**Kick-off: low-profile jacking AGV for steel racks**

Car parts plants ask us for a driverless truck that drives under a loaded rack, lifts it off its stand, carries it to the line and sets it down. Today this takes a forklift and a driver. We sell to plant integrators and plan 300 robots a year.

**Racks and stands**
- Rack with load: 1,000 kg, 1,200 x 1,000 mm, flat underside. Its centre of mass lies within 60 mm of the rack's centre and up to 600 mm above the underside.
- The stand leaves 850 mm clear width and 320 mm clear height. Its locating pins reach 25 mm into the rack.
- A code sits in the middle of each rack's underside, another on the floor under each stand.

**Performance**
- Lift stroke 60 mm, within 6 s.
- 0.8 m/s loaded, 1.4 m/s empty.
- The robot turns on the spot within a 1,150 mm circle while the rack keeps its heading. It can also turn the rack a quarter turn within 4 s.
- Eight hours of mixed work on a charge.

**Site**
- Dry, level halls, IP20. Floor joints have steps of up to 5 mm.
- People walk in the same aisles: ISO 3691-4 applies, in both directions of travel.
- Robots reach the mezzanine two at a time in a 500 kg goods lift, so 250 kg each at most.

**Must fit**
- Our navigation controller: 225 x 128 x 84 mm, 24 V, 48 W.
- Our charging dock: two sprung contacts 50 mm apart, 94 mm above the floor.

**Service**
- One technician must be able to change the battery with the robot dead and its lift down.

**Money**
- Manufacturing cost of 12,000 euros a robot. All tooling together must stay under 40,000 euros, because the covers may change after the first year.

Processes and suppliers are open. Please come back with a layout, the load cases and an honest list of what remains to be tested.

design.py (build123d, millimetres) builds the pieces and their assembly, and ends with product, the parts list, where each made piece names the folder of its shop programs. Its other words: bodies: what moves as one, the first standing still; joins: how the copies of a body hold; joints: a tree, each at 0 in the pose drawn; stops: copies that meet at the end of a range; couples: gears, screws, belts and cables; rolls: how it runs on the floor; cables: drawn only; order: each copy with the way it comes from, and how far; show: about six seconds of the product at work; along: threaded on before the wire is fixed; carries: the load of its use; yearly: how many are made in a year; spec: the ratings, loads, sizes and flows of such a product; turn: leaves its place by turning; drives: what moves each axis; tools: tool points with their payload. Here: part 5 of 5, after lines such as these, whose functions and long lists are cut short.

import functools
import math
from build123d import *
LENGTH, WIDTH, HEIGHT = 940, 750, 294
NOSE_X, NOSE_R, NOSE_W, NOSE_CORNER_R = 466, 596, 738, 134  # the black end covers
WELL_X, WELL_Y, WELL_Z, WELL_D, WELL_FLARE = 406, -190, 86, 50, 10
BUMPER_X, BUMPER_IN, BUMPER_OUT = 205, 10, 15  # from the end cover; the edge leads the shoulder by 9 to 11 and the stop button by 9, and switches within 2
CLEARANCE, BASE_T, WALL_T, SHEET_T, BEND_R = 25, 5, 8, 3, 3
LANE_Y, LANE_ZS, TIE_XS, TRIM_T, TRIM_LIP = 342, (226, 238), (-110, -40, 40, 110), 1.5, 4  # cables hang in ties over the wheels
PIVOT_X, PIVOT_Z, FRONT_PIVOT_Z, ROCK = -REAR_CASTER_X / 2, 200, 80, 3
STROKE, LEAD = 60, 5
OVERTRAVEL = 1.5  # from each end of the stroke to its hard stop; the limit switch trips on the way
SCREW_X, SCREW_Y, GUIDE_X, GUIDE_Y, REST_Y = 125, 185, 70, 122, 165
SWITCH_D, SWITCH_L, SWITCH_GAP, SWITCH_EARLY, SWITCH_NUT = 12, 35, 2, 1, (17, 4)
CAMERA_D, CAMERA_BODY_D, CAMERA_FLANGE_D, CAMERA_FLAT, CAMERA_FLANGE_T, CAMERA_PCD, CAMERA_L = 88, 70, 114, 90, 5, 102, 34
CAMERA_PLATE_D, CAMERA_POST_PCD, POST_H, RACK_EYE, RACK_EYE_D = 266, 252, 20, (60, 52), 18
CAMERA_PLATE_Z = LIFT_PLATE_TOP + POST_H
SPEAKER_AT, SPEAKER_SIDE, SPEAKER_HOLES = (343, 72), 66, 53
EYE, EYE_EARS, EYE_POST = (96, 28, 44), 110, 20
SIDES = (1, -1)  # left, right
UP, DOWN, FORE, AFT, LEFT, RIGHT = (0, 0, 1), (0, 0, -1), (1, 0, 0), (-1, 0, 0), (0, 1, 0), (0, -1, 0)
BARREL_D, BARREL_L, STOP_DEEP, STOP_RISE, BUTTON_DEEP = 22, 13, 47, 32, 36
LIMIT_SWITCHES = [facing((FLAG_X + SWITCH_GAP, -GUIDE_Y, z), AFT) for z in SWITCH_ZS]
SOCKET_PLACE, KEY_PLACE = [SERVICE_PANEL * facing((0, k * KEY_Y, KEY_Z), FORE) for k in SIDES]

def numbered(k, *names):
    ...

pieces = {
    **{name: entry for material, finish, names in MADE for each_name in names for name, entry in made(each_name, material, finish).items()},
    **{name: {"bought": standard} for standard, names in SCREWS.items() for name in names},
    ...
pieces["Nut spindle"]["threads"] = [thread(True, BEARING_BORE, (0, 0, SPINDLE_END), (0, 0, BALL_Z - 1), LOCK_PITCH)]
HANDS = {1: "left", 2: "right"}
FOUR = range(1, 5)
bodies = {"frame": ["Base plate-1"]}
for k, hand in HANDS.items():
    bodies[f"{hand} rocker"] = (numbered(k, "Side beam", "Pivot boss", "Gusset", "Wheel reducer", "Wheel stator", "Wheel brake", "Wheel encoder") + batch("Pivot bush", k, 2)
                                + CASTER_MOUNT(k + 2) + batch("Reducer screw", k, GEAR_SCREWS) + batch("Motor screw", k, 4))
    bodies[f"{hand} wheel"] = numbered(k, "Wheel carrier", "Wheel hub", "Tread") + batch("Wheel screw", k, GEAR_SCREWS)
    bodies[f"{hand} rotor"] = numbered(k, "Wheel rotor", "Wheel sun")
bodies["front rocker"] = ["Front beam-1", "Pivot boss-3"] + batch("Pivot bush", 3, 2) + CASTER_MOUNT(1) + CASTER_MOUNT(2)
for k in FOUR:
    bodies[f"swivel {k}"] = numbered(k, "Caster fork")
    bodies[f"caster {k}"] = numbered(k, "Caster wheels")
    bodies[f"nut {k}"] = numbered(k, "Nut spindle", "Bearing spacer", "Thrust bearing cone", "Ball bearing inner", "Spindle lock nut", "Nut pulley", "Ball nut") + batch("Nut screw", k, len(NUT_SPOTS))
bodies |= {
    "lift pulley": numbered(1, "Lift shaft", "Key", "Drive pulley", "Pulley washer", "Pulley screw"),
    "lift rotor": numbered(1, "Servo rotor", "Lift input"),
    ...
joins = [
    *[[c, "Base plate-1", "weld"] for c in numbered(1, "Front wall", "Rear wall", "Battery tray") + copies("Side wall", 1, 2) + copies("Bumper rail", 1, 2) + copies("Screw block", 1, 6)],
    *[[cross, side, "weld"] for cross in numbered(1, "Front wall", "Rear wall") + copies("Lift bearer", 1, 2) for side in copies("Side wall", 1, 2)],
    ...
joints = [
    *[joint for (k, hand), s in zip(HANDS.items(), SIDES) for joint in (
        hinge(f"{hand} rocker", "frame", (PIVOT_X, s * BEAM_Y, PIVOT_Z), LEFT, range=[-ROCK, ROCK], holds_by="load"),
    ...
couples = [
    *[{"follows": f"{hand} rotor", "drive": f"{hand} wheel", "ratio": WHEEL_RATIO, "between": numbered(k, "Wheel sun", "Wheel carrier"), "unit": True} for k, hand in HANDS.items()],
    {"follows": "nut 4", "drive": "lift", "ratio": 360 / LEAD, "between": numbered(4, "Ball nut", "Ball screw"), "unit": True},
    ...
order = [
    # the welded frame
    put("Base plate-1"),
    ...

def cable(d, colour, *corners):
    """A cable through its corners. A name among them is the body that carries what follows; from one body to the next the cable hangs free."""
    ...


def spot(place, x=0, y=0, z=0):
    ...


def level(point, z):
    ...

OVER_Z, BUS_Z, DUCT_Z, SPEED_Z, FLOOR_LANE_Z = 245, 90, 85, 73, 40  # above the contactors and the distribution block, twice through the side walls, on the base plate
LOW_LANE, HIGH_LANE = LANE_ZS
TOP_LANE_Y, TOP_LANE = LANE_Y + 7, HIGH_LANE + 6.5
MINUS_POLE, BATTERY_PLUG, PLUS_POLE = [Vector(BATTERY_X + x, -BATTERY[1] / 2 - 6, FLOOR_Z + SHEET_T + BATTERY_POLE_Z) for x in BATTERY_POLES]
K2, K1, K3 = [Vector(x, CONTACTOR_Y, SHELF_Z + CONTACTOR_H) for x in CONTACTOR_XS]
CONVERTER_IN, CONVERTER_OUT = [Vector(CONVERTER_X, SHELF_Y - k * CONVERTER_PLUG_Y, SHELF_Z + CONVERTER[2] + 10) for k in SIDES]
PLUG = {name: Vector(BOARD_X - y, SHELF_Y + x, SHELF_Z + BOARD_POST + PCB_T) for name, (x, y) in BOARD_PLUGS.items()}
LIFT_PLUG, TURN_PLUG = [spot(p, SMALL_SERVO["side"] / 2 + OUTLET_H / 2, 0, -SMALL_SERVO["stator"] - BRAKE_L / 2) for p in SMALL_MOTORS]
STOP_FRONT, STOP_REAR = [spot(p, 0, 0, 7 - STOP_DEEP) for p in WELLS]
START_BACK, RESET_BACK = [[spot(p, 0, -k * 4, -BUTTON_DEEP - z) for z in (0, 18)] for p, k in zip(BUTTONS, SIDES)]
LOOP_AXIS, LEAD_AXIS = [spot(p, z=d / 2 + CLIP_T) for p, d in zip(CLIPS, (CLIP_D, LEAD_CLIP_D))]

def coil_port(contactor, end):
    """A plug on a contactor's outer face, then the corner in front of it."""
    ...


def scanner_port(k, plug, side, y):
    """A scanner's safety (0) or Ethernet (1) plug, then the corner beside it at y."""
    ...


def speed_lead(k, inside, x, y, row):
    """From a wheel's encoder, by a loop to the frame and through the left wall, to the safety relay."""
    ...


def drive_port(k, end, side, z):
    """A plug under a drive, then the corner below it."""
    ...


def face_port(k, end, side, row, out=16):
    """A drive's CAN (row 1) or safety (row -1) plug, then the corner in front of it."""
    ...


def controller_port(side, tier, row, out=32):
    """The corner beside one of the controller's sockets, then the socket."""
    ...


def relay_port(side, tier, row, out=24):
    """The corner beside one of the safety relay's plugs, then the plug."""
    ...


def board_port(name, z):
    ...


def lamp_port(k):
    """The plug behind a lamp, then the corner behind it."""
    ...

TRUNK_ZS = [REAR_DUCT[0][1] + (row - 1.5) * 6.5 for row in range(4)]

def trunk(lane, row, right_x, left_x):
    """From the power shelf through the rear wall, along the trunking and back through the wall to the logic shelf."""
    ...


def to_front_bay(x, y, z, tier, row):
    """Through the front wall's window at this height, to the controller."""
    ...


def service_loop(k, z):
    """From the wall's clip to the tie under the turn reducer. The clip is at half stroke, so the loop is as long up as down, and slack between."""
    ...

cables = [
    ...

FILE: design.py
    cable(8, "orange", *drive_port(1, 1, 1, 56), (196, 58, FLOOR_LANE_Z), (-60, 58, FLOOR_LANE_Z), (-90, LIFT_PLUG.Y, LIFT_PLUG.Z), LIFT_PLUG + (11, 0, 0)),
    cable(8, "orange", *drive_port(1, 1, -1, 80), (200, -222, 80), (236, -218, 128), *service_loop(0, -2), TURN_PLUG - (0, 13, 0)),
    # CAN and the safety lines go from drive to drive
    *[cable(4, "violet", *face_port(1, 1, s, 1), (270, s * 322, 156), *controller_port(s, tier, 0, 170)) for s, tier in zip(SIDES, (1, 0))],
    *[cable(4, colour, *face_port(0, 1, s, row), *face_port(1, -1, s, row)[::-1]) for s in SIDES for colour, row in (("violet", 1), ("yellow", -1))],
    cable(5, "yellow", *face_port(1, 1, 1, -1, 24), (250, 330, 150), *relay_port(1, 2, 0, 74)),
    cable(5, "yellow", *face_port(1, 1, -1, -1, 24), (240, -330, 150), (278, -326, 232), (278, 110, 232), *relay_port(-1, 0, 1)),
    # 24 V and the interface board
    cable(5, "grey", CONVERTER_OUT, level(CONVERTER_OUT, 232), *board_port("supply", 232)),
    cable(7, "grey", *board_port("controller", HIGH_LANE)[::-1], (-250, LANE_Y, HIGH_LANE), (262, LANE_Y, HIGH_LANE), (328, 336, 204), (334, 280, 160), *controller_port(1, 0, 0, 100)),
    cable(6, "yellow", *board_port("safety", LOW_LANE)[::-1], (-262, LANE_Y, LOW_LANE), (225, LANE_Y, LOW_LANE), *relay_port(1, 2, 1, 66)),

    cable(5, "grey", (K2.X, K2.Y + 21, TRUNK_ZS[0]), *trunk(1, 0, K2.X, -312), *board_port("contactors", TRUNK_ZS[0])),
    *[cable(4, "grey", *coil_port(a, -1), *coil_port(b, 1)[::-1]) for a, b in ((K2, K1), (K1, K3))],
    cable(4, "grey", BATTERY_PLUG, *trunk(0, 1, BATTERY_PLUG.X, PLUG["battery"].X), PLUG["battery"]),
    cable(3, "grey", *[spot(KEY_PLACE, z=-BUTTON_DEEP - z) for z in (0, 22)], (-361, -164, 200), *trunk(1, 1, -335, -305), *board_port("release", TRUNK_ZS[1])),
    cable(3, "grey", *RESET_BACK, *START_BACK[::-1]),
    cable(4, "grey", *[p + (0, 0, 8) for p in START_BACK], level(START_BACK[1], OVER_Z), (-232, -228, OVER_Z), *trunk(1, 2, -227, -270), (-290, 172, TRUNK_ZS[2]), PLUG["buttons"]),
    cable(4, "white", *lamp_port(2), level(lamp_port(2)[1], OVER_Z), (-270, -208, OVER_Z), *trunk(1, 3, -235, -315), *board_port("right lamp", TRUNK_ZS[3])),
    cable(4, "white", *lamp_port(3), *board_port("left lamp", 202)),
    cable(4, "white", *lamp_port(0), (384, 200, 190), *controller_port(1, 0, 2)),
    cable(4, "white", *lamp_port(1), *controller_port(-1, 0, 3, 80)),
    cable(3, "grey", (SPEAKER_AT[0], SPEAKER_AT[1] + 22.5, 56), (SPEAKER_AT[0], 140, 56), (334, 142, 178), *controller_port(1, 1, 1, 12)),
    # stop circuit
    cable(4, "yellow", STOP_FRONT + (0, 10, 0), (STOP_FRONT.X, 156, WELL_Z), (332, 156, WELL_Z), (332, 156, 182), *relay_port(-1, 0, 0, 20)),
    cable(4, "yellow", STOP_REAR + (0, 0, 19), level(STOP_REAR, 200), *board_port("stop", 200)),
    cable(4, "yellow", (BUMPER_X, 364, 38), (186, 364, 38), (186, 340, 100), (290, 335, 140), (352, 316, 160), *relay_port(1, 1, 0, 26)),
    cable(4, "yellow", (-BUMPER_X, 364, 38), (-186, 364, 38), (-190, 335, 100), (-250, 325, 205), (-343, 290, 200), *board_port("edge", 200)),
    cable(5, "yellow", *scanner_port(0, 0, 1, 158), *relay_port(-1, 1, 1, 18)),
    cable(5, "yellow", *scanner_port(1, 0, 1, 170), (-300, TOP_LANE_Y, TOP_LANE), (270, TOP_LANE_Y, TOP_LANE), *relay_port(1, 1, 1, 46)),
    cable(4, "yellow", relay_port(-1, 2, 1)[1], *controller_port(1, 1, 3, 20)),
    cable(5, "yellow", *speed_lead(0, [(100, 82, 80), (104, 100, SPEED_Z)], 146, 310, 1)),
    cable(5, "yellow", *speed_lead(1, [(108, -30, 80), (112, 70, SPEED_Z)], 156, 300, 0)),
    # sensors
    cable(5, "green", *scanner_port(0, 1, 1, 140), (385, 140, 214), *controller_port(1, 0, 3, 21.5)),
    cable(5, "green", *scanner_port(1, 1, -1, 160), (-300, -TOP_LANE_Y, TOP_LANE), (260, -TOP_LANE_Y, TOP_LANE), (347, -280, 178), controller_port(-1, 0, 1)[1]),
    cable(4, "blue", (416, EYE[0] / 2, 104), (416, 145, 104), (396, 145, 125), (396, 145, 178), *controller_port(1, 0, 1, 26.5)),
    cable(5, "green", (CAMERA_BODY_D / 2, 0, 148), (100, 0, 148), (160, -46, 132), (196, -46, 132), *to_front_bay(196, -46, 181, 1, 2)),
    cable(5, "green", (CAMERA_BODY_D / 2, 0, 122), (100, 0, 122), (160, -58, 122), (196, -58, 122), *to_front_bay(196, -58, 190, 1, 3)),
    cable(4, "grey", *to_front_bay(246, -134, 184, 0, 2)[::-1], (246, -188, 184), *service_loop(1, 4), (256, 69, 108), (256, 69, 184), LEAD_AXIS + (80, 0, 0), LEAD_AXIS - (20, 0, 0),
          (*RACK_EYE, 222), (*RACK_EYE, CAMERA_PLATE_Z + SHEET_T - 34)),
    *[cable(4, "grey", spot(p, z=-SWITCH_L), (x, -GUIDE_Y, p.position.Z), *to_front_bay(x, -GUIDE_Y, z, 1, k)) for k, (p, x, z) in enumerate(zip(LIMIT_SWITCHES, (204, 194), (160, 172)))]]

# The controller keeps the robot within what it stands and stops with. A load of 1,000 kg has its centre within 60 of the deck's axis and at most 600 above the deck.
#   At the worst of these places, going either way, the lighter drive wheel grips to 1.28 m/s2 at a friction of 0.6, and the frame tips at 1.5; the heaviest castor bears 380 kg.
#   Loaded: 0.8 m/s, 0.5 m/s2, and 1 m/s2 in a quick stop; the motors' brakes alone give 1.0. Empty: 1.57 m/s, and 1.5 m/s2 in a quick stop, where the wheels grip to 1.6.
#   All the scanners' fields are planned on 1 m/s2, 0.2 s to react and 150 to spare: 630 at 0.8 m/s, made 750 with or without a rack, which juts out 119; 1,700 at 1.57 m/s.
#   It docks at 0.08 m/s, from which a safety edge stops it in 8, and takes steps of 5 in the floor at 0.2 m/s or more.
PAYLOAD_KG = 1000
product = {
    "name": "Low-profile jacking warehouse AGV",
    "yearly": 300,
    "pieces": pieces, "bodies": bodies, "joins": joins, "joints": joints, "couples": couples, "cables": cables, "order": order,
    "stops": [
        {"joint": "lift", "at": -OVERTRAVEL, "between": ["Lift plate-1", "Rest post-1"]}, {"joint": "lift", "at": STROKE + OVERTRAVEL, "between": ["End washer-5", "Guide bush-1"]},
        *[{"joint": f"{rocker} rocker", "at": k * ROCK, "between": [beam, f"Stop pin-{n}"]}
          for n, (rocker, beam) in enumerate((("left", "Side beam-1"), ("right", "Side beam-2"), ("front", "Front beam-1")), 1) for k in SIDES]],
    # Motors and gearing give more on the lift and the turn; the drives limit the current to what the belt and the reducers bear.
    "drives": [
        *[{"joint": f"{hand} wheel", "by": numbered(k, "Wheel stator", "Wheel rotor"), "rated": 43, "peak": 120, "speed": 900, "brake": True} for k, hand in HANDS.items()],
        {"joint": "lift", "by": numbered(1, "Servo stator", "Servo rotor"), "rated": 11500, "peak": 23000, "speed": 12.5, "brake": True},
        {"joint": "turn", "by": numbered(2, "Servo stator", "Servo rotor"), "rated": 150, "peak": 300, "speed": 45, "brake": True}],
    "tools": [{"on": "Deck-1", "at": [0, 0, HEIGHT], "payload_kg": PAYLOAD_KG}],
    "rolls": {"along": list(FORE), "wheels": [[f"{hand} wheel", f"Tread-{k}"] for k, hand in HANDS.items()] + [[f"caster {k}", f"Caster wheels-{k}"] for k in FOUR]},
    "carries": [{"on": ["Deck mat-1", "Centre mat-1"], "newtons": 9.81 * PAYLOAD_KG}],
    "show": [{"light": True, "seconds": 0.3}, {"move": {"roll": 500}, "seconds": 1.3}, {"move": {"lift": STROKE}, "seconds": 1.2}, {"move": {"turn": 180}, "seconds": 1.7},
             {"move": {"roll": 0}, "seconds": 1.2}, {"move": {"lift": 0}, "seconds": 1}],
    "spec": {"size": [2 * (NOSE_X + BUMPER_OUT), NOSE_W + 2 * BUMPER_OUT, HEIGHT], "grams": 236000, "volts": 48, "run_hours": 8, "ip": 20},
}
